**Desktop pneumatic press: product brief**

**Who and why**
- Small workshops and assembly cells that rivet, stake, mark, punch thin stock and seat bushes, one part at a time.
- Hand-lever presses tire people and give uneven force. These users want the same force and depth every time, from shop air.

**Work**
- At least 1.5 kN at 6 bar. Supplies may reach 8 bar.
- Stroke at least 110 mm. The end depth can be set over at least 40 mm and locked.
- Force held for a set time, up to 5 s.
- 15 cycles a minute, using no more than 100 normal litres of air a minute.
- Reach at least 70 mm behind the tool's axis. At least 80 mm under the tool mount with the tool fully down.
- Work area open at the front and both sides.
- At 6 bar, tool and table move apart by no more than 0.2 mm. The tool turns less than half a degree.

**Size**
- At most 400 mm deep, 360 mm wide and 950 mm high, anywhere in the stroke.
- At most 25 kg, so that one person can lift it.

**Safety**
- The operator's hands are kept out while the tool closes.
- An emergency stop or a power failure raises the tool. Loss of air must not drop it.
- The air can be shut off and locked for tool changes.

**Must fit**
- Tools with a 16 mm shank, 25 mm long.
- Fixtures held by two M10 bolts 110 mm apart.
- DN 7.2 air hose couplings; unoiled air.
- 230 V, through a standard IEC appliance cord.

**Environment**
- Dry indoor workshop with dust and metal chips.

**Volume and making**
- 300 a year.
- We machine, grind, fabricate, coat and assemble in house. Regular suppliers cast, forge, extrude, mould, stamp, plate and sell catalogue components.

---

**Force and air choose the bore**

The 1.5 kN and the 100 litres a minute pull in opposite directions, so I start there. I want a piston rod that runs out through both ends of the cylinder, so its area comes off the piston. A 50 bore with a 20 mm rod has 1,649 mm², which is 990 N at 6 bar: too weak. An 80 bore with a 25 mm rod has 4,536 mm². Even at the shortest permitted stroke it uses 4,536 × 110 × 2 × 7 = 7.0 normal litres a cycle, or 105 a minute: too much. A 63 bore with a 20 mm rod has 2,803 mm². That gives 1,680 N at 6 bar and 2,240 N at 8 bar, which is the frame's load. With a 125 mm stroke it uses 4.9 litres a cycle, or 74 a minute.

A single rod would add about 190 N, but it is guided by one bush and the piston. With the ram down those are only 53 mm apart, just when the force comes on. The through rod runs in two bronze bushes whose middles are always 231 mm apart. Its upper end also gives me a place for the depth stop, away from the work.

That stop is a steel sleeve on an M16 × 1.5 thread, locked by two thin nuts. The sleeve's 17 mm of thread, 16 mm of nuts and 50 mm of adjustment need about 83 mm of threaded rod. A catalogue cylinder's rod end has 32 mm. So I make the cylinder, but keep the ISO 15552 mounting. A polyurethane bumper stands 1 mm proud of the sleeve and takes the first contact. Then the steel rim lands and sets the depth. The rim has 148 mm², so it presses on the cap with 15 MPa at 8 bar.

A finger between sleeve and cap would take that whole force. A fixed steel tube, 40 mm wide and closed at the top, therefore encloses the sleeve's travel. Two screws hold it on the upper cap. It comes off to set the depth, with the air locked off and the ram propped.

**A frame open on three sides**

A portal frame would be stiffer, but its posts close the sides. A C-frame leaves them open and has to resist bending instead. The column's front face stands 82 mm behind the ram. Its steel could be a solid bar 75 × 26 mm, with a second moment of area of 0.91 million mm⁴. Welded as a box 75 × 80 mm, the same steel gives 1.50 million and is far stiffer sideways. The column then adds only about 0.02 mm of opening, so the table matters more. If its whole 300 mm width works, a 12.7 mm plate bends 0.03 mm over the 82 mm at 6 bar. A 9.53 mm plate would bend 0.07 mm, but leave too little margin in the weld at the column. A 6.35 mm plate would bend 0.23 mm and miss the target on its own.

The column's front plate is also 12.7 mm, because it takes the table's bending. Sides and back are 4.76 mm. The side plates run forward as sloping cheeks under the head plate, and two gussets brace the column sideways. A cast iron frame would work too, but it needs a pattern, a core for the column and a machined table. Laser-cut S235 plate needs none of these, and its rolled face serves as the table. Only the head is faced, from 12.7 to 10 mm after welding, so that the ram stands square to the table.

**Stopping a round ram from turning**

A 20 mm round rod seals well but can turn. I clamp a link to the ram and stand an 11.9 mm guide rod on it, 57 mm behind the axis, in a 12 mm bronze bush in the head. The 0.1 mm of play allows 0.1 degree. Two guide rods would have to be matched to each other and would gain nothing here. The guide rises between the cheeks, so the space under the link stays clear. With the ram up, 32 mm remains between link and cylinder and 25 mm under the screw heads, for a finger caught there.

**Hands, power and air**

A guard that stays closed would shut the open sides and slow the loading, so one has to come down only for the stroke. Two-hand control starts it: one button on each end of the control box, 300 mm apart where they leave the box, against the usual 260 mm minimum. A relay accepts them only within 0.5 s of each other. A timer then sets how long the valve stays on.

At rest the spring-return 5/2 valve feeds the lower chamber, so a stop or a power cut sends the ram up. A pilot-operated check valve on the lower cap holds it there if the air fails. A lockable valve shuts and vents the supply, and a soft-start fitting lifts the ram slowly when air returns.

All mains wiring runs in a folded tray under the table, which is its lid. The fixture holes open above it, so a welded cup closes each from below. Fixture bolts may therefore enter 23 mm at most.

**Making 300 a year**

- Frame plates, link and brackets are laser cut. So are the flange and lid of the sleeve's cover, which are welded to a sawn tube. The housing and tray are laser cut and folded from 1.52 mm DC01.
- The 600 cylinder caps are milled and turned from 75 mm square 6061 bar; that is too few to tie up in a die. The barrel is drawn tube, honed.
- Piston, hubs, nuts, legs, sleeve and tool holder are turned. The three moving rods are C45, ground and hard chromed.
- Seals, rod bushes, valves, filter-regulator, fittings, switches, relay, timer, power supply and feet are bought.

**Order of assembly**

1. Weld the frame, machine its head, coat it, press in the guide bush and fit the feet.
2. Stack hubs and piston on the ram rod and draw them together with the upper rod. Close the cylinder with four tie rods.
3. Bolt the cylinder to the head with four M8 screws from below. Add the stop sleeve and its cover, then the link with its guide rod, then the tool holder.
4. Mount and pipe the air parts.
5. Wire the control box on the bench, pass it over the slim front legs and screw it under the table. Connect the frame's earth and the valve cable last.

**Check against the brief**

- **Force:** 1,680 N before friction. If the seals take a tenth, 1,510 N remains. Over the last 1 mm the bumper takes a share too, which leaves less than 1.5 kN there and has to be worked out; work that needs the full force must end above that. To be tested.
- **Stroke and depth:** met, 125 mm against 110, settable over 50 mm against 40, with the sleeve's cover off.
- **Holding time:** met; the timer reaches 99 s, and 5 s are asked for. It counts from the buttons, so it includes the ram's travel, and both buttons must stay pressed.
- **Rate:** two strokes at 300 mm/s take 0.8 s of the 4 s available, so holding for more than about 3 s, less the guard's own travel, lowers the rate. To be tested. Air is met at 6 bar, with 74 of the 100 litres a minute. At 8 bar the strokes alone take 95, so what the hoses and the cylinder's end spaces add has to be worked out, or the regulator kept at 6.
- **Reach:** met below the link, 82 mm, or 75 mm at the table, where the column's weld lies; the minimum is 70.
- **Height under the tool holder:** met, 90 mm with the ram on its stop, where 80 would do.
- **Open sides:** met, except while the guard named below is down.
- **Opening:** I estimate 0.13 mm at 6 bar; 9.53 mm plates would give 0.17 mm. To be tested.
- **Turning:** the play is 0.1 degree. With the ram down, the guide rod and link also give, by my estimate a quarter of a degree for each N m of torque, so the limit holds to about 1.5 N m. To be tested.
- **Size:** met so far, within 400 × 360 × 950 mm; the guard and the double valve must fit in there too. It is 350 mm deep, or about 360 mm over the valve cable's loop, and 326 mm wide. The stop rod rises to 856 mm, and the sleeve's fixed cover stands over it, 862 mm high all the time.
- **Mass:** met so far; adding up the pieces gives 21.4 kg. That leaves 3.6 kg for the guard and the double valve, which are still to be weighed.
- **Hands out:** missed. Both hands must be on the buttons, but each button is only about 170 mm from the work. A hand covers that in 0.11 s at 1.6 m/s, so the ram must stop closing within that time. To be tested, and missed if the valve sticks. ISO 13855 adds 250 mm for buttons without a shroud, and by that rule the distance is missed. One ordinary valve is no press safety valve, and a bystander has no protection at the tool. A light guard must therefore drop round the tool before the valve can open, which takes time from the hold. Its drive, its closing force and the switch that proves it closed have to be worked out. A monitored double valve must replace the single one; its flow, its feedback to the relay and its place on the column have to be worked out too.
- **Stop or power cut:** met while the valve works; the ram rises.
- **Loss of air:** the ram is held, but creeps down if left for long. To be tested.
- **Lock-off:** met for the supply. The check valve still traps air under the piston, which must be let out with its release button before a tool change. The ram can then sink, so a prop that comes with the press goes under the link first. With the ram up there are 257 mm between table and link. The prop is a 30 mm square steel tube, 255 mm long, with two opposite walls cut 5 mm lower, so that the link settles between the other two. It stands on the bare table, so the fixture comes off before it.
- **Interfaces:** met. The holder has a 16 H7 bore 25 mm deep, the table has two M10 holes 110 mm apart, and the air plug and mains inlet are the standard ones.
- **Dust, chips and unoiled air:** cups and a plug close the table's holes above the tray, and wipers clean the ram. The guide bush has no wiper and the tray has open 3 mm vents, so both need a trial in dust. A grease that lasts in unoiled air has still to be chosen for the cylinder.

The frame's weak spot is the weld between column and table. With 9.53 mm plates I estimate 79 MPa there at 8 bar, against a fatigue limit of 83. That margin of 5% is too thin for a frame that could break beside the operator. Table and column front are therefore 12.7 mm plate, which in bending gives 79 × (9.53 / 12.7)² = 44 MPa. The weld's ends also run round the corners without a stop, its toes are ground, and it needs a fatigue test.

Not yet in the model that follows:

- Holding up its release: guard and double valve.
- Supplied loose with the press: the prop.
- For the buyer: may the guard close the sides during each stroke, and may holds beyond about 3 s lower the rate?

design.py (build123d, millimetres) builds the pieces and their assembly, and ends with product, the parts list, where each made piece names the folder of its shop programs. Its other words: bodies: what moves as one, the first standing still; joins: how the copies of a body hold; joints: a tree, each at 0 in the pose drawn; after: joints that move first; holds_by: the pair that keeps a setting, or hand, or load; loose: taken away before the rest moves; stops: copies that meet at the end of a range; order: each copy with the way it comes from, and how far; show: about six seconds of the product at work; comes_out: pulls right out; bends: pressed aside as the other moves; yearly: how many are made in a year; spec: the ratings, loads, sizes and flows of such a product; drives: what moves each axis; tools: tool points with their payload; harnesses: wires and cables with their ends, holds and runs, cut to length; tolerances: datums, sizes and fits that matter, by piece. Part 1 of 4:

FILE: design.py
"""Benchtop C-frame pneumatic press with a 63 x 125 through-rod cylinder and two-hand control.

The ram's axis is x = y = 0, the panel faces -x, and the ram is drawn down, resting on its bumper.
"""
import math

from build123d import *


UP = (Align.CENTER, Align.CENTER, Align.MIN)
DOWN = (Align.CENTER, Align.CENTER, Align.MAX)
PX, NX, PY, NY, PZ, NZ = (1, 0, 0), (-1, 0, 0), (0, 1, 0), (0, -1, 0), (0, 0, 1), (0, 0, -1)
SIDES = (-1, 1)

# ---- Threads and stock
M3, M4, M5, M6, M8, M10, M12, M16 = 3, 4, 5, 6, 8, 10, 12, 16
CLEARANCE = {M3: 3.4, M4: 4.5, M5: 5.5, M6: 6.6, M8: 9}
FINE_PITCH = 1.5
PITCH = {M3: 0.5, M4: 0.7, M5: 0.8, M6: 1, M8: 1.25, M10: 1.5, M12: 1.25, M16: FINE_PITCH}  # the rods have fine threads
UNDERCUT_D, UNDERCUT_W = {M6: 4.4, M8: 6, M12: 10, M16: 13.7}, {M6: 2, M8: 2, M12: 3, M16: 3}  # thread undercuts after DIN 76
M4_NUT_H, M8_NUT_H = 3.2, 6.8
EDGE = 0.5  # usual chamfer
G18, G14, G38 = 9.73, 13.16, 16.66  # ISO 228 pipe threads
G18_PITCH, G_PITCH = 0.907, 1.337
PLATE_T = 12.7
WALL_T = 4.76
SHEET_T, BEND_R = 1.52, 1.5
BRACKET_T, BRACKET_R = 3.42, 3.5

# ---- Table
TABLE_L, TABLE_W, TABLE_TOP, TABLE_FRONT = 250, 300, 78.17, -85
CORNER_R, TABLE_CHAMFER = 1.5, 1
TABLE_Z = TABLE_TOP - PLATE_T
TABLE_REAR = TABLE_FRONT + TABLE_L
TABLE_HOLE_X = 64
TABLE_PLUG_L = 6
FIXTURE_X, FIXTURE_Y = -57, 55
CHIP_CUP_D, CHIP_CUP_L, CHIP_CUP_BORE, CHIP_CUP_DEPTH = 19.05, 13, 11, 11
FRONT_FOOT_Y, REAR_FOOT_X, REAR_FOOT_Y = 118, 141, 124
EDGE_INSET, CORNER_HOLE_Y, TRAY_HOLE_Y = 11, 138, 88
FIXTURE_HOLES = [(FIXTURE_X, s * FIXTURE_Y) for s in SIDES]
FEET = [(x, s * y) for x, y in ((FIXTURE_X, FRONT_FOOT_Y), (REAR_FOOT_X, REAR_FOOT_Y)) for s in SIDES]
FRONT_FEET, REAR_FEET = FEET[:2], FEET[2:]
HOUSING_HOLES = [(TABLE_FRONT + EDGE_INSET, s * CORNER_HOLE_Y) for s in SIDES]
TRAY_HOLES = [(TABLE_REAR - EDGE_INSET, s * TRAY_HOLE_Y) for s in SIDES]
REAR_CORNER_HOLES = [(TABLE_REAR - EDGE_INSET, s * CORNER_HOLE_Y) for s in SIDES]
FOOT_D, FOOT_H, FOOT_CONE, FOOT_HEX_H, FOOT_THREAD_L = 50, 28, 11, 6, 40
FOOT_STUD_TOP, FOOT_WASHER_D = FOOT_H + FOOT_HEX_H + FOOT_THREAD_L, 23
BUFFER_D, BUFFER_SOLE_D, BUFFER_H, BUFFER_PLATE_D, BUFFER_PLATE_T, BUFFER_STUD_L = 25, 21, 15, 23, 2, 18  # front feet
LEG_FLATS, LEG_STUD_L, LEG_TAP_DEPTH, LEG_CORE_D, LEG_CORE_DEPTH = 15.875, 9.5, 20, 5, 24
LEG_L = TABLE_Z - BUFFER_H

# ---- Column and head
THROAT, COLUMN_L, COLUMN_W, COLUMN_H = 82, 75, 80, 296.83
COLUMN_REAR = THROAT + COLUMN_L
WEB_W = COLUMN_W - 2 * WALL_T
FRONT_T = PLATE_T  # the column's front takes the table's bending
CHEEK_L, CHEEK_H, CHEEK_TIP = 77, 75, 4
WELD_BEVEL = 3  # 45 degrees
GUSSET_L, GUSSET_H, TIP_LAND = 78, 70, 2
HEAD_L, HEAD_T, HEAD_FRONT = 198, 10, -38
HEAD_Z = TABLE_TOP + COLUMN_H
HEAD_TOP = HEAD_Z + HEAD_T
GUIDE_X, GUIDE_D, GUIDE_PLAY = 57, 12, 0.1
GUIDE_SEAT_D, GUIDE_PRESS, GUIDE_SEAT_L = 18, 0.04, 9.5
GUIDE_FLANGE_D, GUIDE_FLANGE_H = 36, 4
GREASE_GROOVE_D, GREASE_GROOVE_W = 13, 2

# ---- Cylinder; mounting face and length (121 more than the stroke) to ISO 15552, 63 bore
BORE, ROD_D, STROKE = 63, 20, 125
BUMPER_PROUD = 1  # the bumper gives this much, then the stop sleeve's steel rim lands and sets the depth
RAM_DOWN, RAM_UP = -BUMPER_PROUD, STROKE - BUMPER_PROUD
ROD_PLAY, CHROME = 0.04, 0.015  # f8 over the hard chrome
GROUND_ROD_D = ROD_D - ROD_PLAY - 2 * CHROME
CAP, CAP_H, BOLT_SQUARE = 75, 28, 56.5
BARREL_D, BARREL_L = 69.85, 190
BARREL_LEAD, ROD_LEAD = 1.4, 1.5  # lead-ins for the seals
SPIGOT_D, SPIGOT_PLAY, SPIGOT_H = 45, 0.15, 11  # d11
BOSS_D, BOSS_H = 35, 14
PILOT_D, PILOT_H = BORE - 0.05, 6.5  # f8
BARREL_RING_D, BARREL_RING_CORD, BARREL_GROOVE_W, BARREL_RING_Z = 60, 2, 2.8, 31
SMALL_CORD, SMALL_GROOVE_W = 1.5, 2.1
# Gland, measured inward from the end of the spigot or boss
LIP_D, LAND_D = 22, 20.5
WIPER_D, WIPER_AT, WIPER_H = 26, 1.5, 3.5
ROD_SEAL_D, ROD_SEAL_AT, ROD_SEAL_H, ROD_GROOVE_W = 28, 6.5, 4, 4.5
BUSH_D, BUSH_PRESS, BUSH_AT, BUSH_L = 26, 0.045, 12.5, 15  # ISO 2795, s7 in H7
# Air ways, measured from the cap's outer face
CHAMBER_D, DISH_D, DISH_DEPTH = 28, 54, 0.5
CUSHION_SEAL_D, CUSHION_SEAL_Z, CUSHION_SEAL_H, CUSHION_GROOVE_W = 33, 28.5, 3.6, 4
PORT_X, PORT_Z, PORT_DEPTH, PORT_CORE_D, PORT_CORE_DEPTH = 9, 16, 12.5, 15, 15.5
PASSAGE_D, PASSAGE_Z, PASSAGE_DEPTH = 6.5, 20, 31
NEEDLE_X, NEEDLE_Z, NEEDLE_BORE, NEEDLE_BORE_DEPTH, NEEDLE_TAP_DEPTH, NEEDLE_CORE_D = -9, 22, 8, 10, 19, 5
CIRCLIP_AT, CIRCLIP_T, CIRCLIP_GROOVE_D, CIRCLIP_GROOVE_W = 1.2, 0.8, 8.4, 0.9  # DIN 472, 8 x 0.8
BLEED_D, BLEED_Y, BLEED_DEPTH = 3, 18, 28.5
NEEDLE_HEAD_L, NEEDLE_THREAD_END, NEEDLE_STEM_END, NEEDLE_L = 5.5, 13.5, 15.5, 19.5
NEEDLE_HEAD_D, NEEDLE_STEM_D, NEEDLE_TIP_D, NEEDLE_RING_D, NEEDLE_RING_AT, NEEDLE_SLOT = 7.8, 4, 2, 5.5, 3.3, 1.2
NEEDLE_TRAVEL = 1  # each way from half open
NEEDLE_SUNK = CIRCLIP_AT + CIRCLIP_T + NEEDLE_TRAVEL
NEEDLE_SEAT_DEPTH = NEEDLE_SUNK + NEEDLE_TRAVEL + (NEEDLE_STEM_END + NEEDLE_L) / 2
# Piston
PISTON_D, PISTON_H, PISTON_BORE, PISTON_RING_GROOVE_D = 62.4, 50, 14, 16.4
CUP_ROOT_D, CUP_H, CUP_GROOVE_W, CUP_LAND = 53, 5, 5.5, 2
BAND_T, BAND_W, BAND_PLAY = 1.5, 15.2, 0.2  # the two bushes guide the rod; the band bears only under a side load
BAND_ROOT_D = BORE - BAND_PLAY - 2 * BAND_T
HUB_D, HUB_L = 26, 17
STACK_L = PISTON_H + 2 * HUB_L
REGISTER_PLAY, REGISTER_L, REGISTER_LEAD, REGISTER_DEPTH = 0.015, 9, 2, 12  # the piston's seat runs on into the stop rod, g7 in H7
STUD_L, STUD_TAP_DEPTH, STUD_CORE_D, STUD_CORE_DEPTH = 18, 32, 10.8, 37
TIE_D = 9.525
TIE_END_L, TIE_THREAD_L, TIE_CAP_ENTRY, TIE_NUT_ENTRY, TIE_HOLE_D = 16, 14, 12, 10, 10
TIE_NUT_D, TIE_NUT_L, TIE_NUT_SEAT_D = 13.5, 19, 14
SOCKET_FLATS, SOCKET_DEPTH, SOCKET_PILOT_D, SOCKET_PILOT_DEPTH = 8.1, 6, 8.3, 7.5  # for an 8 mm key, in these nuts and the stop rod
MOUNTING_SCREW_L = 22  # ends short of a tie rod that is run in to the end of its thread
BOLTS = [(sx * BOLT_SQUARE / 2, sy * BOLT_SQUARE / 2) for sx in SIDES for sy in SIDES]
BARREL_Z = HEAD_TOP + CAP_H
CYLINDER_TOP = BARREL_Z + BARREL_L + CAP_H
TIE_L = TIE_CAP_ENTRY + BARREL_L + CAP_H - TIE_NUT_L + TIE_NUT_ENTRY
PISTON_Z = BARREL_Z + BARREL_L - PILOT_H - RAM_UP - PISTON_H
WORKING_BAR, HIGHEST_BAR = 6, 8
PISTON_AREA = math.pi / 4 * (BORE**2 - ROD_D**2)
FORCE, PEAK_FORCE = (round(bar * PISTON_AREA / 10, -1) for bar in (WORKING_BAR, HIGHEST_BAR))

# ---- Ram and stroke stop
RAM_SHOULDER_Z = 218  # with the ram up, fingers have 32 between the link and the spigot, and 25 under the screw heads
RAM_NECK_D, RAM_NECK_L, RAM_FLATS, RAM_FLATS_L = 18.8, 10, 16, 9  # the spanner flats lie on a neck that passes inside the seals' lips
RAM_END_L, KEY_D, KEY_FLATS, KEY_L, KEY_PLAY = 23, 14, 12, 6, 0.2  # two flats key the link; then M12x1.25 for the holder
RAM_L = PISTON_Z - HUB_L - RAM_SHOULDER_Z
RAM_TOP = RAM_L + STACK_L + REGISTER_L + REGISTER_LEAD + STUD_L
LINK_T, LINK_BOSS_D, LINK_END_D = 6.35, 26, 18
LINK_Z = RAM_SHOULDER_Z - LINK_T
GUIDE_L = 170
GUIDE_SCREW_L, GUIDE_TAP_DEPTH, GUIDE_CORE_D, GUIDE_CORE_DEPTH = 16, 12, 5, 15
HOLDER_D, HOLDER_L, TOOL_SCREW_Z, TOOL_SCREW_L = 26, 42, 12, 12
TOOL_BORE, TOOL_DEPTH = 16, 25  # 16 H7 for the tool's shank
HOLDER_FLATS, HOLDER_FLATS_L, TOOL_VENT_D, TOOL_VENT_Z = 22, 11, 3, 23
HOLDER_Z, HOLDER_WALL = LINK_Z - HOLDER_L, (HOLDER_D - TOOL_BORE) / 2
BUMPER_D, BUMPER_BORE, BUMPER_T = 30, 23.5, 6  # it bulges inward, toward the rod
BUMPER_SEAT = BUMPER_T - BUMPER_PROUD
SLEEVE_D, SLEEVE_L, NECK_D, NECK_L, NECK_FLATS, NECK_FLATS_L = 34, 70, 26, 14, 24, 12
ADJUSTMENT, SLEEVE_BORE_L, ROD_IN_SLEEVE = 50, 53, 2
BUMPER_Z = CYLINDER_TOP + BOSS_H
SLEEVE_Z = BUMPER_Z + BUMPER_PROUD
LOCKNUT_H = 8
LOCKNUT_Z = SLEEVE_Z + SLEEVE_L
STOP_ROD_Z = PISTON_Z + PISTON_H + HUB_L
STOP_ROD_PLAIN, STOP_ROD_L = SLEEVE_Z + ROD_IN_SLEEVE - STOP_ROD_Z, LOCKNUT_Z + 2 * LOCKNUT_H - STOP_ROD_Z
# Fixed cover over the sleeve's travel
COVER_D, COVER_BORE, COVER_FLANGE_D, COVER_HOLE_D, COVER_ROOM = 40, 37, 65, 35.5, 4
COVER_VENT_D, COVER_VENT_Z, COVER_SCREW_L, COVER_TAP_DEPTH, COVER_CORE_DEPTH = 6, 12, 10, 9, 11
COVER_SCREWS = [(s * 27.5, 0) for s in SIDES]
COVER_TUBE_Z = CYLINDER_TOP + BRACKET_T
COVER_LID_Z = LOCKNUT_Z + 2 * LOCKNUT_H + RAM_UP + COVER_ROOM

# ---- Control housing and tray
HOUSING_L, HOUSING_Z, HOUSING_CORNER = 80, 3, 24
LIP_L, TOP_LIP_W, BOTTOM_LIP_W, RELIEF = 20, 288, 170, 2
LIP_NOTCH_D = 30
PANEL_Z, DEVICE_Y, BUTTON_X = 33, 75, -24
DEVICE_HOLE, DEVICE_THREAD, BEZEL_D, BEZEL_H = 22.5, 22, 29.5, 12  # IEC 60947-5-1, 22.3 once coated
BUTTON_D, BUTTON_TRAVEL, BUTTON_DEPTH = 23, 4, 40
DEVICE_FLOOR = 3  # where a pressed button stops
DEVICE_L, DEVICE_NUT_H = 15, 5  # barrel and ring nut, for panels to 6 thick
STAY_W, STAY_EARS_W, STAY_FLANGE_L, STAY_SPAN, STAY_HOLE_AT, STAY_HOLE_D = 36, 52, 20, 40, 13.5, 5
STAY_Y = TABLE_W / 2 - SHEET_T
STAY_HOLES = [(BUTTON_X + sx * STAY_SPAN / 2, sy * (STAY_Y - STAY_HOLE_AT)) for sy in SIDES for sx in SIDES]
STAY_TAP_DEPTH, STAY_CORE_D, STAY_CORE_DEPTH = 5.7, 3.3, 6.8
STOP_HEAD_D, STOP_RIM_H, STOP_STEM_D, STOP_COLLAR_H, STOP_RISE, STOP_TRAVEL, STOP_DEPTH = 38, 8, 27, 11, 29, 5, 47
TIMER, TIMER_CUT, TIMER_BEZEL_H, TIMER_COVER_H, TIMER_RISE, TIMER_DEPTH = 48, 45.3, 9, 9, 15, 65  # IEC 61554, 48 x 48
ROCKER_L, ROCKER_W, ROCKER_RIM, ROCKER_CUT_L, ROCKER_CUT_W, ROCKER_DEPTH, ROCKER_TILT = 32, 25, 2.2, 30.2, 22.2, 17, 8
TAB_W, ROCKER_TAB_L, ROCKER_ROWS, ROCKER_POLES, INLET_TAB_L = 6.3, 9, 10, 11, 8  # push-on tabs and their pitches
TRAY_W, TRAY_REAR, TRAY_GAP, TRAY_FLANGE_L = 184, 144, 2, 18
TRAY_Z = HOUSING_Z + SHEET_T
FLOOR_Z = TRAY_Z + SHEET_T
VENT_D, VENT_PITCH, VENT_X, VENT_Z, VENTS = 3, 5, 108, 28, (9, 7)
# Inside the tray
TRAY_STUDS = [(TABLE_FRONT + EDGE_INSET + 1, s * 55) for s in SIDES]
TRAY_SLOT_W, WASHER_T = 5, 0.8
SUPPLY_L, SUPPLY_W, SUPPLY_H, SUPPLY_X, SUPPLY_Y, SUPPLY_SPAN, SUPPLY_PITCH = 78, 51, 28, 70, -58, 55, 7.62
SUPPLY_HOLES = [(SUPPLY_X + s * SUPPLY_SPAN / 2, SUPPLY_Y) for s in SIDES]
RAIL_X, RAIL_Z, RAIL_L, RAIL_SPAN = 76, 36, 52, 30  # IEC 60715, 35 x 7.5
RAIL_Y = TRAY_W / 2 - SHEET_T
RELAY_W, RELAY_H, RELAY_D, RELAY_Z, END_STOP_W = 22.5, 80, 99, 34, 6
RELAY_SOCKETS, RELAY_SOCKET_W, RELAY_SOCKET_H, RELAY_SOCKET_DEPTH = (71, 54, 37), 20.5, 15.2, 8  # for 4-pole plugs, 5.08 pitch
TERMINAL_W, TERMINAL_H, TERMINAL_D, TERMINAL_ENTRY, TERMINALS = 5.2, 47.7, 47.5, 23, 2
INLET_Y, INLET_Z, INLET_CUT_W, INLET_CUT_H, INLET_DEPTH = -50, 38, 27.5, 32, 24  # IEC 60320 C14
GLAND_Y, GLAND_Z, GLAND_HOLE, GLAND_H, CABLE_D = 67, 44, 12.4, 21, 6
GROMMET_HOLE, GROMMET_BORE, GROMMET_D = 16, 12, 21
TRAY_EARTHS = [(72, -21), (46, -21), (-35, -40)]  # on the floor, for the inlet, the supply and the housing
WALL_EARTH_X, WALL_EARTH_Z, FRAME_EARTH, HOUSING_EARTH = 20, 30, (95, 115), (-42, 26)
STUD_FLANGE_T, TOOTHED_T, LUG_T = 0.8, 0.5, 0.75
TIE_MOUNTS = [(2, s * 26) for s in SIDES]

# ---- Air supply
REGULATOR_X, REGULATOR_Z, REGULATOR_D = 191, 170, 40
REGULATOR_SHOULDER, REGULATOR_NECK_D, REGULATOR_NECK_TOP, KNOB_D, KNOB_TOP = 19, 30, 31, 28, 59
BOWL_D, BOWL_TOP, BOWL_BOTTOM = 34, -20, -71
BOWL_THREAD_L, AIR_WAY_D, GAUGE_WAY_D = 6, 6, 2
ELEMENT_D, ELEMENT_BORE, ELEMENT_L, BAFFLE_D, BAFFLE_H = 16, 11, 24, 22, 4
GAUGE_D, GAUGE_NECK, GAUGE_H = 40, 5, 25
NIPPLE_FLATS, NIPPLE_HEX_H, NIPPLE_L, NIPPLE_D, NIPPLE_NOSE_D, NIPPLE_BORE = 17, 4, 20, 12, 10, 7.2  # for a DN 7.2 quick coupling
BRACKET_W, BRACKET_H, BRACKET_SPAN, BRACKET_HOLE_Z = 44, 32, 24, 22
BRACKET_Z = REGULATOR_Z + REGULATOR_SHOULDER
# Valve and fittings
VALVE_X, VALVE_Z, VALVE_L, VALVE_H, VALVE_T = 137, 280, 67, 35, 22
VALVE_OUTLET, VALVE_EXHAUST, VALVE_HOLE_X, VALVE_HOLE_DROP, VALVE_PORT_DEPTH, VALVE_PILOT, COIL = 11.25, 19.5, 11, 13, 10, 14, 29
PLUG_H, PLUG_OUTLET_H, PLUG_GLAND_L = 26, 15, 8
SPOOL_D, SPOOL_PLAY, SPOOL_STEM_D, SPOOL_SEAL_W, SPOOL_END_L = 10, 0.04, 5, 2, 6
GALLERY_D, GALLERY_W, GALLERY_PITCH, WINDOW_L = 13, 6, VALVE_EXHAUST / 2, 9
SPOOL_TRAVEL = GALLERY_PITCH / 2
PILOT_FORCE, PEAK_PILOT_FORCE = (round(bar * math.pi / 4 * SPOOL_D**2 / 10) for bar in (WORKING_BAR, HIGHEST_BAR))
COIL_X, COIL_TOP = VALVE_L / 2 + VALVE_PILOT, VALVE_H / 2 - 1
VALVE_HOLES = [(VALVE_X + s * VALVE_HOLE_X, VALVE_Z - VALVE_HOLE_DROP) for s in SIDES]
VALVE_Y = COLUMN_W / 2 + VALVE_T / 2
TUBE_D, FITTING_BORE, FITTING_H, ELBOW_H, ELBOW_REACH = 8, 5.6, 21, 15.5, 23.5
SIGNAL_TUBE_D, SIGNAL_BORE, TEE_H, BRANCH_REACH = 4, 2.6, 34, 18
CHECK_D, CHECK_H, CHECK_REACH, CHECK_SIGNAL_H = 20, 25, 28, 31
DUMP_L, DUMP_D, DUMP_FLATS, DUMP_FOOT, DUMP_SLEEVE_D, DUMP_SLEEVE_L, DUMP_TRAVEL = 50, 16, 19, 6, 26, 25, 7
HASP_W, HASP_T, HASP_HOLE_D, HASP_REACH = 12, 2, 6.5, 20
SOFT_START_D, SOFT_START_H, SOFT_START_FLATS = 20, 42, 17
CLIP_Y, CLIP_Z, CLIP_REACH, CLIP_T = 22, 135, 11, 1.2
# Their tapped holes, as they lie on the column's plates
SIDE_HOLES = [(x - THROAT, z - TABLE_TOP) for x, z in VALVE_HOLES]
BRACKET_HOLES = [(s * BRACKET_SPAN / 2, BRACKET_Z + BRACKET_HOLE_Z - TABLE_TOP) for s in SIDES]
CLIP_HOLE = (CLIP_Y, CLIP_Z - TABLE_TOP)


def section(*points):
    """Half section (radius, z) of a round piece."""
    with BuildSketch(Plane.XZ) as half:
        Polygon(*points, align=None)
    return half.sketch


def ring(inner, outer, z, height):
    """Half section of a plain ring or groove between two diameters."""
    return section((inner / 2, z), (outer / 2, z), (outer / 2, z + height), (inner / 2, z + height))


def undercut(thread, z):
    """Half section of the groove in which a thread ends, from z upward."""
    return ring(UNDERCUT_D[thread], thread, z, UNDERCUT_W[thread])


def tapped_end(thread, depth, core_d, core_depth):
    """Half section of a blind tapped hole, from z = 0 upward."""
    return section((0, 0), (thread / 2, 0), (thread / 2, depth), (core_d / 2, depth), (core_d / 2, core_depth), (0, core_depth + 0.3 * core_d))


def folded(plane, points, thickness=SHEET_T, radius=BEND_R):
    """Section of folded sheet along its middle line."""
    with BuildSketch(plane) as sheet:
        with BuildLine():
            FilletPolyline(*points, radius=radius + thickness / 2)
        trace(line_width=thickness)
    return sheet.sketch


def hexagon(flats, z=0):
    with BuildSketch(Plane.XY.offset(z)) as outline:
        RegularPolygon(flats / 2, 6, major_radius=False)
    return outline.sketch


def at(origin, z=PZ, x=None):
    """Places a piece with its own z (and x) along the given ways."""
    return Plane(origin, x_dir=x or (PY if z[0] else PX), z_dir=z).location


# ======== Frame

def make_table():
    with BuildPart() as table:
        with BuildSketch():
            with Locations((TABLE_FRONT + TABLE_L / 2, 0)):
                RectangleRounded(TABLE_L, TABLE_W, CORNER_R)
        extrude(amount=PLATE_T)
        chamfer(table.edges().group_by(Axis.Z)[-1], TABLE_CHAMFER)
        with Locations((TABLE_HOLE_X, 0)):
            Hole(M16 / 2)  # M16x1.5 for a plug from below
        with Locations(*FIXTURE_HOLES):
            Hole(M10 / 2)
        with Locations(*FEET):
            Hole(M8 / 2)
        with Locations(*HOUSING_HOLES, *TRAY_HOLES, *REAR_CORNER_HOLES):
            Hole(M5 / 2)
        # Blind threads in the underside for the button stays
        blind = revolve(tapped_end(M4, STAY_TAP_DEPTH, STAY_CORE_D, STAY_CORE_DEPTH), mode=Mode.PRIVATE)
        with Locations(*STAY_HOLES):
            add(blind, mode=Mode.SUBTRACT)
    return table.part


def make_chip_cup():
    """Welded under a fixture hole, it takes the bolt's end and keeps chips out of the electrics"""
    with BuildPart() as cup:
        Cylinder(CHIP_CUP_D / 2, CHIP_CUP_L, align=DOWN)
        chamfer(cup.edges().group_by(Axis.Z)[0], EDGE)
        Hole(CHIP_CUP_BORE / 2, CHIP_CUP_DEPTH)
    return cup.part


def make_front_leg():
    """Of fixed height, and slim enough for the control box to pass; the rear feet level the press. Its shoulder is z = 0"""
    with BuildPart() as leg:
        extrude(hexagon(LEG_FLATS), -LEG_L)
        Cylinder(M8 / 2, LEG_STUD_L, align=UP)
        chamfer(leg.edges().group_by(Axis.Z)[-1], 0.8)
        revolve(undercut(M8, 0), mode=Mode.SUBTRACT)
        blind = revolve(tapped_end(M6, LEG_TAP_DEPTH, LEG_CORE_D, LEG_CORE_DEPTH), mode=Mode.PRIVATE)
        with Locations((0, 0, -LEG_L)):
            add(blind, mode=Mode.SUBTRACT)
        chamfer(leg.edges().group_by(Axis.Z)[0].filter_by(GeomType.CIRCLE), 0.3)
    return leg.part


def column_side_outline():
    """Upright and sloping cheek in one plate; x runs back from the throat, y up from the table."""
    with BuildSketch() as outline:
        Polygon((0, 0), (COLUMN_L, 0), (COLUMN_L, COLUMN_H), (-CHEEK_L, COLUMN_H),
                (-CHEEK_L, COLUMN_H - CHEEK_TIP), (0, COLUMN_H - CHEEK_H), align=None)
    return outline.sketch


def make_right_column_side():
    with BuildPart() as side:
        extrude(column_side_outline(), WALL_T)
        chamfer(side.edges().group_by(Axis.Y)[-1].sort_by(Axis.Z)[0], WELD_BEVEL)  # weld groove along the inner face
    return side.part


def make_left_column_side():
    with BuildPart() as side:
        extrude(column_side_outline(), WALL_T)
        chamfer(side.edges().group_by(Axis.Y)[-1].sort_by(Axis.Z)[-1], WELD_BEVEL)  # weld groove along the inner face
        with Locations(*SIDE_HOLES):
            Hole(M4 / 2)  # for the valve
    return side.part


def make_column_front():
    with BuildPart() as front:
        Box(WEB_W, COLUMN_H, FRONT_T, align=(Align.CENTER, Align.MIN, Align.MIN))
    return front.part


def make_column_back():
    with BuildPart() as back:
        Box(WEB_W, COLUMN_H, WALL_T, align=(Align.CENTER, Align.MIN, Align.MIN))
        with Locations(*BRACKET_HOLES):
            Hole(M4 / 2)  # for the regulator bracket
        with Locations(CLIP_HOLE):
            Hole(M4 / 2)  # for the cable clip
    return back.part


def make_gusset():
    with BuildPart() as gusset:
        with BuildSketch():
            Polygon((0, 0), (GUSSET_L, 0), (GUSSET_L, TIP_LAND), (TIP_LAND, GUSSET_H), (0, GUSSET_H), align=None)
        extrude(amount=WALL_T)
    return gusset.part


def make_head_plate():
    """Its top and all its holes are machined in the welded frame, square to the table."""
    with BuildPart() as head:
        with BuildSketch():
            with Locations((HEAD_FRONT + HEAD_L / 2, 0)):
                RectangleRounded(HEAD_L, COLUMN_W, CORNER_R)
        extrude(amount=HEAD_T)
        Hole(SPIGOT_D / 2)  # ISO 15552 mounting, 63 bore
        with Locations(*BOLTS):
            Hole(CLEARANCE[M8] / 2)
        with Locations((GUIDE_X, 0)):
            Hole(GUIDE_SEAT_D / 2)
        mouths = head.edges().group_by(Axis.Z)[-1].filter_by(GeomType.CIRCLE)
        chamfer(mouths.sort_by(SortBy.RADIUS)[-2:], EDGE)  # lead-ins for the spigot and the bush
    return head.part


def make_guide_bush():
    bore, seat, flange = GUIDE_D / 2, (GUIDE_SEAT_D + GUIDE_PRESS) / 2, GUIDE_FLANGE_D / 2
    with BuildPart() as bush:
        revolve(section((bore, EDGE - GUIDE_SEAT_L), (bore + EDGE, -GUIDE_SEAT_L), (seat - 0.4, -GUIDE_SEAT_L), (seat, 1 - GUIDE_SEAT_L),
                        (seat, 0), (flange, 0), (flange, GUIDE_FLANGE_H), (bore, GUIDE_FLANGE_H)))
        chamfer(bush.edges().group_by(Axis.Z)[-1], EDGE)
        revolve(ring(0, GREASE_GROOVE_D, 0, GREASE_GROOVE_W), mode=Mode.SUBTRACT)
    return bush.part


# ======== Cylinder

def cap_body(nose_d, nose_h):
    """What both caps share. The outer face is z = 0, the barrel lies toward +z, port and needle toward +y."""
    top = CAP_H + PILOT_H
    with BuildPart() as cap:
        Box(CAP, CAP, CAP_H, align=UP)
        chamfer(cap.edges().filter_by(Axis.Z), 1)
        Cylinder(nose_d / 2, nose_h, align=DOWN)
        Cylinder(PILOT_D / 2, top, align=UP)
        chamfer(cap.edges().group_by(Axis.Z)[0] + cap.edges().group_by(Axis.Z)[-1], EDGE)
        # Gland, cushion chamber and seal grooves
        Hole(LAND_D / 2)
        for d, z, height in ((LIP_D, 0, WIPER_AT), (WIPER_D, WIPER_AT, WIPER_H), (ROD_SEAL_D, ROD_SEAL_AT, ROD_GROOVE_W),
                             (BUSH_D, BUSH_AT, BUSH_L), (CHAMBER_D, BUSH_AT + BUSH_L, top)):
            revolve(ring(0, d, z - nose_h, height), mode=Mode.SUBTRACT)
        with Locations((0, 0, BUSH_AT + BUSH_L - nose_h)):
            Cone(BUSH_D / 2, BUSH_D / 2 + EDGE, EDGE, align=DOWN, mode=Mode.SUBTRACT)
        revolve(ring(0, CUSHION_SEAL_D, CUSHION_SEAL_Z, CUSHION_GROOVE_W), mode=Mode.SUBTRACT)
        revolve(ring(BARREL_RING_D, BORE, BARREL_RING_Z - BARREL_GROOVE_W / 2, BARREL_GROOVE_W), mode=Mode.SUBTRACT)
        # The piston stops on the rim of a shallow dish, which keeps the bleed open and lets air onto its face
        with Locations((0, 0, top)):
            Cone(DISH_D / 2 - DISH_DEPTH, DISH_D / 2, DISH_DEPTH, align=DOWN, mode=Mode.SUBTRACT)
        # ISO 228 G3/8 port and its passage into the chamber
        with Locations(at((PORT_X, CAP / 2, PORT_Z), PY)):
            Hole(G38 / 2, PORT_DEPTH)
            Hole(PORT_CORE_D / 2, PORT_CORE_DEPTH)
        with Locations(at((PORT_X, CAP / 2, PASSAGE_Z), PY)):
            Hole(PASSAGE_D / 2, PASSAGE_DEPTH)
        # Cushion bleed from the barrel past the needle's seat into the chamber, and the groove for the needle's circlip
        with Locations(at((NEEDLE_X, CAP / 2, NEEDLE_Z), PY)):
            Hole(NEEDLE_BORE / 2, NEEDLE_BORE_DEPTH)
            Hole(M6 / 2, NEEDLE_TAP_DEPTH)
            Hole(NEEDLE_CORE_D / 2, NEEDLE_SEAT_DEPTH)
            Hole(BLEED_D / 2, BLEED_DEPTH)
            with Locations((0, 0, -CIRCLIP_AT)):
                Cylinder(CIRCLIP_GROOVE_D / 2, CIRCLIP_GROOVE_W, align=DOWN, mode=Mode.SUBTRACT)
        with Locations((NEEDLE_X, BLEED_Y, top)):
            Hole(BLEED_D / 2, top - NEEDLE_Z)
    return cap.part


def make_lower_cap():
    with BuildPart() as cap:
        add(cap_body(SPIGOT_D - SPIGOT_PLAY, SPIGOT_H))
        with Locations(*BOLTS):
            Hole(M8 / 2)  # tie rods from above, mounting screws from below
    return cap.part


def make_upper_cap():
    with BuildPart() as cap:
        add(cap_body(BOSS_D, BOSS_H))
        with Locations(*BOLTS):
            Hole(TIE_HOLE_D / 2)
            Cylinder(TIE_NUT_SEAT_D / 2, TIE_NUT_L, align=UP, mode=Mode.SUBTRACT)  # sunk sleeve nuts
        # Blind threads in the outer face for the stop sleeve's cover
        blind = revolve(tapped_end(M4, COVER_TAP_DEPTH, STAY_CORE_D, COVER_CORE_DEPTH), mode=Mode.PRIVATE)
        with Locations(*COVER_SCREWS):
            add(blind, mode=Mode.SUBTRACT)
    return cap.part


def make_barrel():
    bore, lead = BORE / 2, BARREL_LEAD
    with BuildPart() as barrel:
        revolve(section((bore, lead), (bore + 0.6, 0), (BARREL_D / 2, 0), (BARREL_D / 2, BARREL_L), (bore + 0.6, BARREL_L), (bore, BARREL_L - lead)))
    return barrel.part


def make_tie_rod():
    with BuildPart() as rod:
        Cylinder(M8 / 2, TIE_L, align=UP)
        chamfer(rod.edges().filter_by(GeomType.CIRCLE), 0.8)
        revolve(ring(0, TIE_D, TIE_END_L, TIE_L - 2 * TIE_END_L))
    return rod.part


def make_tie_rod_nut():
    """Sleeve nut with a hexagon socket"""
    with BuildPart() as nut:
        Cylinder(TIE_NUT_D / 2, TIE_NUT_L, align=UP)
        chamfer(nut.edges().filter_by(GeomType.CIRCLE), 0.3)
        Hole(M8 / 2)
        with Locations((0, 0, TIE_NUT_L)):
            Hole(SOCKET_PILOT_D / 2, SOCKET_PILOT_DEPTH)
        extrude(hexagon(SOCKET_FLATS, TIE_NUT_L), -SOCKET_DEPTH, mode=Mode.SUBTRACT)
    return nut.part


def make_piston():
    """Two cup grooves, a band groove and a static seal in the bore"""
    with BuildPart() as piston:
        revolve(ring(PISTON_BORE, PISTON_D, 0, PISTON_H))
        chamfer(piston.edges().filter_by(GeomType.CIRCLE), EDGE)
        for z in (CUP_LAND, PISTON_H - CUP_LAND - CUP_GROOVE_W):
            revolve(ring(CUP_ROOT_D, BORE, z, CUP_GROOVE_W), mode=Mode.SUBTRACT)
        revolve(ring(BAND_ROOT_D, BORE, (PISTON_H - BAND_W) / 2, BAND_W), mode=Mode.SUBTRACT)
        revolve(ring(0, PISTON_RING_GROOVE_D, (PISTON_H - SMALL_GROOVE_W) / 2, SMALL_GROOVE_W), mode=Mode.SUBTRACT)
    return piston.part


def make_cushion_hub():
    """Its tapered nose enters the cushion seal"""
    bore, rim = PISTON_BORE / 2, HUB_D / 2
    with BuildPart() as hub:
        revolve(section((bore, EDGE), (bore + EDGE, 0), (rim, 0), (rim, HUB_L - 3), (rim - 1, HUB_L), (bore + EDGE, HUB_L), (bore, HUB_L - EDGE)))
    return hub.part


def make_cushion_needle():
    """The slotted head lies at z = 0, the point toward -z"""
    head = NEEDLE_HEAD_D / 2
    with BuildPart() as needle:
        revolve(section((0, -NEEDLE_L), (NEEDLE_TIP_D / 2, -NEEDLE_L), (NEEDLE_STEM_D / 2, -NEEDLE_STEM_END), (NEEDLE_STEM_D / 2, -NEEDLE_THREAD_END),
                        (M6 / 2 - 0.6, -NEEDLE_THREAD_END), (M6 / 2, 0.6 - NEEDLE_THREAD_END), (M6 / 2, -NEEDLE_HEAD_L), (head, -NEEDLE_HEAD_L), (head, 0), (0, 0)))
        revolve(ring(NEEDLE_RING_D, NEEDLE_BORE, -NEEDLE_RING_AT - SMALL_GROOVE_W / 2, SMALL_GROOVE_W), mode=Mode.SUBTRACT)
        revolve(undercut(M6, -NEEDLE_HEAD_L - UNDERCUT_W[M6]), mode=Mode.SUBTRACT)
        Box(NEEDLE_BORE, NEEDLE_SLOT, NEEDLE_SLOT, align=DOWN, mode=Mode.SUBTRACT)
    return needle.part


# ======== Ram and stroke stop

def make_ram_rod():
    """The shoulder for the link is z = 0."""
    r, neck, key, stud = GROUND_ROD_D / 2, RAM_NECK_D / 2, KEY_D / 2, M12 / 2
    seat, seat_end = (PISTON_BORE - REGISTER_PLAY) / 2, RAM_L + STACK_L + REGISTER_L
    with BuildPart() as rod:
        revolve(section((0, 0), (neck, 0), (neck, RAM_NECK_L), (r, RAM_NECK_L + ROD_LEAD), (r, RAM_L), (0, RAM_L)))
        # Key for the link and stud for the holder
        revolve(section((0, -RAM_END_L), (stud, -RAM_END_L), (stud, -KEY_L), (key - EDGE, -KEY_L), (key, EDGE - KEY_L), (key, 0), (0, 0)))
        revolve(undercut(M12, -KEY_L - UNDERCUT_W[M12]), mode=Mode.SUBTRACT)
        # One seat centres the hubs, the piston and the stop rod, and the stud draws them together
        revolve(section((0, RAM_L), (seat, RAM_L), (seat, seat_end), (stud, seat_end + REGISTER_LEAD), (stud, RAM_TOP), (0, RAM_TOP)))
        revolve(undercut(M12, seat_end + REGISTER_LEAD), mode=Mode.SUBTRACT)
        chamfer(rod.edges().group_by(Axis.Z)[0] + rod.edges().group_by(Axis.Z)[-1], 1)
        for flats, length, align in ((RAM_FLATS, RAM_FLATS_L, UP), (KEY_FLATS, KEY_L, DOWN)):
            with Locations(*[(0, s * (flats + ROD_D) / 2) for s in SIDES]):
                Box(ROD_D, ROD_D, length, align=align, mode=Mode.SUBTRACT)
    return rod.part


def make_stop_rod():
    r, register = GROUND_ROD_D / 2, PISTON_BORE / 2
    with BuildPart() as rod:
        revolve(section((0, 0), (r, 0), (r, STOP_ROD_PLAIN - ROD_LEAD), (r - EDGE, STOP_ROD_PLAIN), (M16 / 2, STOP_ROD_PLAIN),
                        (M16 / 2, STOP_ROD_L - 1), (M16 / 2 - 1, STOP_ROD_L), (0, STOP_ROD_L)))
        revolve(undercut(M16, STOP_ROD_PLAIN), mode=Mode.SUBTRACT)
        # Register and thread for the ram rod
        revolve(tapped_end(M12, STUD_TAP_DEPTH, STUD_CORE_D, STUD_CORE_DEPTH), mode=Mode.SUBTRACT)
        revolve(section((0, 0), (register + EDGE, 0), (register, EDGE), (register, REGISTER_DEPTH), (0, REGISTER_DEPTH)), mode=Mode.SUBTRACT)
        # A key in this socket tightens the rod onto the piston, and holds it against the locknuts
        with Locations((0, 0, STOP_ROD_L)):
            Hole(SOCKET_PILOT_D / 2, SOCKET_PILOT_DEPTH)
        extrude(hexagon(SOCKET_FLATS, STOP_ROD_L), -SOCKET_DEPTH, mode=Mode.SUBTRACT)
    return rod.part


def make_stop_sleeve():
    r, neck, step = SLEEVE_D / 2, NECK_D / 2, SLEEVE_L - NECK_L
    with BuildPart() as sleeve:
        revolve(section((M16 / 2, 0), (r - EDGE, 0), (r, EDGE), (r, step - 1), (r - 1, step), (neck, step),
                        (neck, SLEEVE_L - EDGE), (neck - EDGE, SLEEVE_L), (M16 / 2, SLEEVE_L)))
        Cylinder(LAND_D / 2, SLEEVE_BORE_L, align=UP, mode=Mode.SUBTRACT)  # passes over the plain rod
        chamfer(sleeve.edges().filter_by(GeomType.CIRCLE).group_by(SortBy.RADIUS)[0], EDGE)  # the thread's mouths
        Cylinder(BUMPER_D / 2, BUMPER_SEAT, align=UP, mode=Mode.SUBTRACT)
        with Locations(*[(0, s * (NECK_FLATS + NECK_D) / 2, SLEEVE_L - NECK_FLATS_L) for s in SIDES]):
            Box(NECK_D, NECK_D, NECK_L, align=UP, mode=Mode.SUBTRACT)
    return sleeve.part


def make_bumper():
    with BuildPart() as bumper:
        Cylinder(BUMPER_D / 2 - 0.05, BUMPER_T, align=UP)
        Hole(BUMPER_BORE / 2)
    return bumper.part


def make_cover_flange():
    """Centred on the upper cap's boss, clear of the tie rod nuts"""
    with BuildPart() as flange:
        Cylinder(COVER_FLANGE_D / 2, BRACKET_T, align=UP)
        Hole(COVER_HOLE_D / 2)
        with Locations(*COVER_SCREWS):
            Hole(CLEARANCE[M4] / 2)
    return flange.part


def make_cover_tube():
    with BuildPart() as tube:
        revolve(ring(COVER_BORE, COVER_D, 0, COVER_LID_Z - COVER_TUBE_Z))
        with Locations(at((COVER_D / 2, 0, COVER_VENT_Z), PX)):
            Hole(COVER_VENT_D / 2, COVER_D / 2)  # lets air out and in as the rod moves
    return tube.part


def make_cover_lid():
    with BuildPart() as lid:
        Cylinder(COVER_D / 2, SHEET_T, align=UP)
    return lid.part


def make_link():
    lean = math.asin((LINK_BOSS_D - LINK_END_D) / 2 / GUIDE_X)
    flank = [(x + d / 2 * math.sin(lean), d / 2 * math.cos(lean)) for x, d in ((0, LINK_BOSS_D), (GUIDE_X, LINK_END_D))]
    with BuildPart() as link:
        with BuildSketch():
            Circle(LINK_BOSS_D / 2)
            with Locations((GUIDE_X, 0)):
                Circle(LINK_END_D / 2)
            Polygon(*[(x, -y) for x, y in flank], *reversed(flank), align=None)
        extrude(amount=LINK_T)
        with BuildSketch():  # keyed to the ram
            Circle((KEY_D + KEY_PLAY) / 2)
            Rectangle(LINK_BOSS_D, KEY_FLATS + KEY_PLAY, mode=Mode.INTERSECT)
        extrude(amount=LINK_T, mode=Mode.SUBTRACT)
        with Locations((GUIDE_X, 0)):
            Hole(CLEARANCE[M6] / 2)
    return link.part


def make_guide_rod():
    """A screw from below draws its whole end face onto the link"""
    with BuildPart() as rod:
        Cylinder((GUIDE_D - GUIDE_PLAY) / 2, GUIDE_L, align=UP)
        chamfer(rod.edges().group_by(Axis.Z)[-1], 1)
        revolve(tapped_end(M6, GUIDE_TAP_DEPTH, GUIDE_CORE_D, GUIDE_CORE_DEPTH), mode=Mode.SUBTRACT)
        chamfer(rod.edges().group_by(Axis.Z)[0], 0.3)
    return rod.part


def make_tool_holder():
    with BuildPart() as holder:
        revolve(ring(TOOL_BORE, HOLDER_D, 0, TOOL_DEPTH))
        revolve(ring(M12, HOLDER_D, TOOL_DEPTH, HOLDER_L - TOOL_DEPTH))  # tapped for the ram
        chamfer(holder.edges().group_by(Axis.Z)[0] + holder.edges().group_by(Axis.Z)[-1], EDGE)
        with Locations(at((-HOLDER_D / 2, 0, TOOL_SCREW_Z), NX)):
            Hole(M5 / 2, HOLDER_D / 2)
        with Locations(at((HOLDER_D / 2, 0, TOOL_VENT_Z), PX)):
            Hole(TOOL_VENT_D / 2, HOLDER_D / 2)  # vents the bore
        with Locations(*[(0, s * (HOLDER_FLATS + HOLDER_D) / 2, HOLDER_L) for s in SIDES]):
            Box(HOLDER_D, HOLDER_D, HOLDER_FLATS_L, align=DOWN, mode=Mode.SUBTRACT)  # spanner flats
    return holder.part


# ======== Folded sheet

def make_control_housing():
    """Panel with two wings and two lips; the origin is the middle of the panel's lower front edge."""
    mid, half, height, bend = SHEET_T / 2, TABLE_W / 2 - SHEET_T / 2, TABLE_Z - HOUSING_Z, SHEET_T + BEND_R
    level = PANEL_Z - HOUSING_Z
    with BuildPart() as housing:
        extrude(folded(Plane.XY, [(HOUSING_L, -half), (mid, -half), (mid, half), (HOUSING_L, half)]), height, dir=PZ)
        with BuildSketch(Plane.XZ):
            Polygon((HOUSING_L - HOUSING_CORNER, 0), (HOUSING_L, 0), (HOUSING_L, HOUSING_CORNER), align=None)
            with Locations((BUTTON_X - TABLE_FRONT, level)):
                Circle(DEVICE_HOLE / 2)
        extrude(amount=TABLE_W, both=True, mode=Mode.SUBTRACT)
        # Lips for the table and the tray, each between two reliefs
        for edge, inward, width in ((height, -1, TOP_LIP_W), (0, 1, BOTTOM_LIP_W)):
            root = bend + 1
            with Locations((0, 0, edge)):
                Box(2 * bend, width + 2 * RELIEF, 2 * root, mode=Mode.SUBTRACT)
            lip = [(mid, edge + inward * root), (mid, edge + inward * mid), (LIP_L, edge + inward * mid)]
            extrude(folded(Plane.XZ, lip), width / 2, both=True)
        # The upper lip is notched to pass the front feet and the chip cups
        with Locations(*[(x - TABLE_FRONT, y, height) for x, y in FRONT_FEET + FIXTURE_HOLES]):
            Hole(LIP_NOTCH_D / 2, SHEET_T)
        with BuildSketch(Plane.YZ):
            with Locations((DEVICE_Y, level)):
                Circle(DEVICE_HOLE / 2)
            with Locations((0, level)):
                Rectangle(TIMER_CUT, TIMER_CUT)
            with Locations((-DEVICE_Y, level)):
                Rectangle(ROCKER_CUT_W, ROCKER_CUT_L + 0.2)  # longer in a panel over 1.5 thick
        extrude(amount=SHEET_T, mode=Mode.SUBTRACT)
        with Locations(*[(x - TABLE_FRONT, y, height) for x, y in HOUSING_HOLES]):
            Hole(CLEARANCE[M5] / 2 + 0.25, SHEET_T)
        with Locations(*[(x - TABLE_FRONT, y, SHEET_T) for x, y in TRAY_STUDS]):
            Hole(M4 / 2, SHEET_T)
    return housing.part


def make_electrics_tray():
    """Closes the live parts in under the table; its underside is z = 0, on the ram's axis."""
    mid, half, height, bend = SHEET_T / 2, TRAY_W / 2 - SHEET_T / 2, TABLE_Z - TRAY_Z, SHEET_T + BEND_R
    front, rear = TABLE_FRONT + SHEET_T + TRAY_GAP, TRAY_REAR - bend - 0.5
    with BuildPart() as tray:
        walls = [(-half, height - TRAY_GAP), (-half, mid), (half, mid), (half, height - TRAY_GAP)]
        extrude(folded(Plane.YZ.offset(front), walls), rear - front, dir=PX)
        # Rear wall and its flange
        back = [(rear, mid), (TRAY_REAR - mid, mid), (TRAY_REAR - mid, height - mid), (TRAY_REAR + TRAY_FLANGE_L, height - mid)]
        extrude(folded(Plane.XZ, back), TRAY_W / 2 - bend - 0.5, both=True)
        with Locations((TRAY_REAR + TRAY_FLANGE_L, 0, height)):
            Box(TRAY_FLANGE_L - bend, 2 * TRAY_HOLE_Y + 16, SHEET_T, align=(Align.MAX, Align.CENTER, Align.MAX))
        with Locations(*[(x, y, height) for x, y in TRAY_HOLES]):
            Hole(CLEARANCE[M5] / 2 + 0.25, SHEET_T)
        with Locations(at((VENT_X, -TRAY_W / 2, VENT_Z - TRAY_Z), NY)):
            with GridLocations(VENT_PITCH, VENT_PITCH, *VENTS):
                Hole(VENT_D / 2, SHEET_T)
        # Openings for wires, studs and screws
        with Locations(at((BUTTON_X, 0, PANEL_Z - TRAY_Z), PY)):
            Hole(GROMMET_HOLE / 2)
        with Locations(*[at((RAIL_X, TRAY_W / 2, RAIL_Z + s * RAIL_SPAN / 2 - TRAY_Z), PY) for s in SIDES],
                       at((WALL_EARTH_X, TRAY_W / 2, WALL_EARTH_Z - TRAY_Z), PY)):
            Hole(M4 / 2, SHEET_T)
        with BuildSketch(Plane.YZ.offset(TRAY_REAR)):
            with Locations((INLET_Y, INLET_Z - TRAY_Z)):
                RectangleRounded(INLET_CUT_W, INLET_CUT_H, 2)
            with Locations((GLAND_Y, GLAND_Z - TRAY_Z)):
                Circle(GLAND_HOLE / 2)
        extrude(amount=-SHEET_T, mode=Mode.SUBTRACT)
        with BuildSketch():  # open slots that slide onto the housing's studs
            with Locations(*[(front, y) for _, y in TRAY_STUDS]):
                SlotCenterToCenter(2 * (TRAY_STUDS[0][0] + 1 - front), TRAY_SLOT_W)
        extrude(amount=SHEET_T, mode=Mode.SUBTRACT)
        for places, d in ((SUPPLY_HOLES, CLEARANCE[M3]), (TRAY_EARTHS, M4)):
            with Locations(*[(x, y, SHEET_T) for x, y in places]):
                Hole(d / 2, SHEET_T)
    return tray.part


def make_button_stay():
    """Angle behind a wing, under the button's ring nut, that takes the hand's push into the table. The origin is its outer corner"""
    mid, drop, bend = BRACKET_T / 2, TABLE_Z - PANEL_Z, BRACKET_T + BRACKET_R
    with BuildPart() as stay:
        extrude(folded(Plane.XZ, [(mid, drop), (mid, mid), (STAY_FLANGE_L, mid)], BRACKET_T, BRACKET_R), STAY_W / 2, both=True)
        with BuildSketch() as ears:
            with Locations((STAY_FLANGE_L, 0)):
                Rectangle(STAY_FLANGE_L - bend - EDGE, STAY_EARS_W, align=(Align.MAX, Align.CENTER))
            fillet(ears.vertices(), 6)
        extrude(amount=BRACKET_T)
        with Locations(at((0, 0, drop), PX)):
            Cylinder(STAY_W / 2, BRACKET_T, align=UP)
            Hole(DEVICE_HOLE / 2)
        with Locations(*[(STAY_HOLE_AT, s * STAY_SPAN / 2) for s in SIDES]):
            Hole(STAY_HOLE_D / 2)
    return stay.part


def make_regulator_bracket():
    """The origin is on the column's back, level with the shelf's underside"""
    mid, reach = BRACKET_T / 2, REGULATOR_X - COLUMN_REAR
    with BuildPart() as bracket:
        extrude(folded(Plane.XZ, [(mid, BRACKET_H), (mid, mid), (reach, mid)], BRACKET_T, BRACKET_R), BRACKET_W / 2, both=True)
        with Locations((reach, 0)):
            Cylinder(BRACKET_W / 2, BRACKET_T, align=UP)
            Hole(REGULATOR_NECK_D / 2 + 0.25)
        with Locations(*[at((BRACKET_T, s * BRACKET_SPAN / 2, BRACKET_HOLE_Z), PX) for s in SIDES]):
            Hole(CLEARANCE[M4] / 2, BRACKET_T)
    return bracket.part


# ======== Bought: fasteners, bushes and seals

def make_cap_screw(d, length):
    """ISO 4762."""
    head, key = {M4: (7, 3), M5: (8.5, 4), M8: (13, 6)}[d]
    with BuildPart() as screw:
        Cylinder(head / 2, d, align=UP)
        Cylinder(d / 2, length, align=DOWN)
        chamfer(screw.edges().group_by(Axis.Z)[0] + screw.edges().group_by(Axis.Z)[-1], d / 10)
        extrude(hexagon(key, d), -0.55 * d, mode=Mode.SUBTRACT)
    return screw.part


def make_button_screw(d, length):
    """ISO 7380."""
    head, height, key = {M3: (5.7, 1.65, 2), M6: (10.5, 3.3, 4)}[d]
    rim, crown = (head / 2, 0.15 * height), (0.6 * key, height)
    with BuildPart() as screw:
        with BuildSketch(Plane.XZ):
            with BuildLine():
                Polyline(crown, (0, height), (0, -length), (d / 2, -length), (d / 2, 0), (head / 2, 0), rim)
                RadiusArc(crown, rim, 0.6 * head)
            make_face()
        revolve()
        chamfer(screw.edges().group_by(Axis.Z)[0], d / 10)
        extrude(hexagon(key, height), -0.6 * height, mode=Mode.SUBTRACT)
    return screw.part


def make_washer():
    """ISO 7089 M4."""
    with BuildPart() as washer:
        revolve(ring(4.3, 9, 0, WASHER_T))
    return washer.part


def make_needle_circlip():
    """DIN 472, 8 x 0.8, sprung into its groove."""
    r = CIRCLIP_GROOVE_D / 2
    with BuildPart() as circlip:
        with BuildSketch():
            Circle(r)
            with Locations((0, -0.2)):
                Circle(r - 0.9, mode=Mode.SUBTRACT)
            Rectangle(2.4, 2 * r, align=(Align.CENTER, Align.MAX), mode=Mode.SUBTRACT)
            with Locations(*[(s * 2.1, -2.1) for s in SIDES]):
                Circle(1.1)
                Circle(0.5, mode=Mode.SUBTRACT)
        extrude(amount=CIRCLIP_T)
    return circlip.part


def make_table_plug():
    """Screwed into the table's hole from below, it keeps chips and fingers out of the electrics"""
    with BuildPart() as plug:
        Cylinder(M16 / 2, TABLE_PLUG_L, align=UP)
        Cylinder(10, 3, align=DOWN)
        chamfer(plug.edges().group_by(Axis.Z)[0] + plug.edges().group_by(Axis.Z)[-1], 0.8)
        with Locations((0, 0, -3)):
            Box(14, 1.6, 2, align=UP, mode=Mode.SUBTRACT)
    return plug.part

def make_nut(d, flats, height):
    """ISO 4032, or ISO 4035 if thin."""
    corner, bevel = flats * 0.58, flats * 0.05
    with BuildPart() as nut:
        revolve(section((d / 2, 0), (flats * 0.48, 0), (corner, bevel), (corner, height - bevel), (flats * 0.48, height), (d / 2, height)))
        extrude(hexagon(flats), height, mode=Mode.INTERSECT)
    return nut.part


def make_insert_nut():
    """ISO 10511 M4, self-locking."""
    with BuildPart() as nut:
        add(make_nut(M4, 7, M4_NUT_H))
        revolve(ring(M4, 6.6, M4_NUT_H, 1.8))
        fillet(nut.edges().group_by(Axis.Z)[-1].sort_by(SortBy.RADIUS)[-1], 0.7)
    return nut.part


def make_stud(length, flange=0):
    """M4 clinch stud, or with a flange an ISO 13918 weld stud."""
    with BuildPart() as stud:
        Cylinder(M4 / 2, length, align=UP)
        chamfer(stud.edges().group_by(Axis.Z)[-1], 0.45)
        if flange:
            Cylinder(flange / 2, STUD_FLANGE_T, align=UP)
    return stud.part


def make_toothed_washer():
    """DIN 6798 A for M4, pressed flat."""
    with BuildPart() as washer:
        with BuildSketch():
            Circle(4)
            Circle(2.15, mode=Mode.SUBTRACT)
            with PolarLocations(4, 11):
                Rectangle(2, 0.4, mode=Mode.SUBTRACT)
        extrude(amount=TOOTHED_T)
    return washer.part


def make_rod_bush():
    with BuildPart() as bush:
        revolve(ring(ROD_D, BUSH_D + BUSH_PRESS, 0, BUSH_L))
        chamfer(bush.edges().filter_by(GeomType.CIRCLE), 0.6)
    return bush.part


def make_o_ring(bore, cord):
    with BuildPart() as o_ring:
        Torus((bore + cord) / 2, cord / 2)
    return o_ring.part


def make_u_cup(inner, outer, height):
    """The heel lies on z = 0; both lips open toward +z and stand proud of the faces that they press on."""
    a, b, lip, proud = inner / 2, outer / 2, (outer - inner) / 6, 0.4
    with BuildPart() as cup:
        revolve(section((a, 0), (b, 0), (b, height / 2), (b + proud, height), (b + proud - lip, height), ((a + b) / 2, height / 2),
                        (a - proud + lip, height), (a - proud, height), (a, height / 2)))
    return cup.part
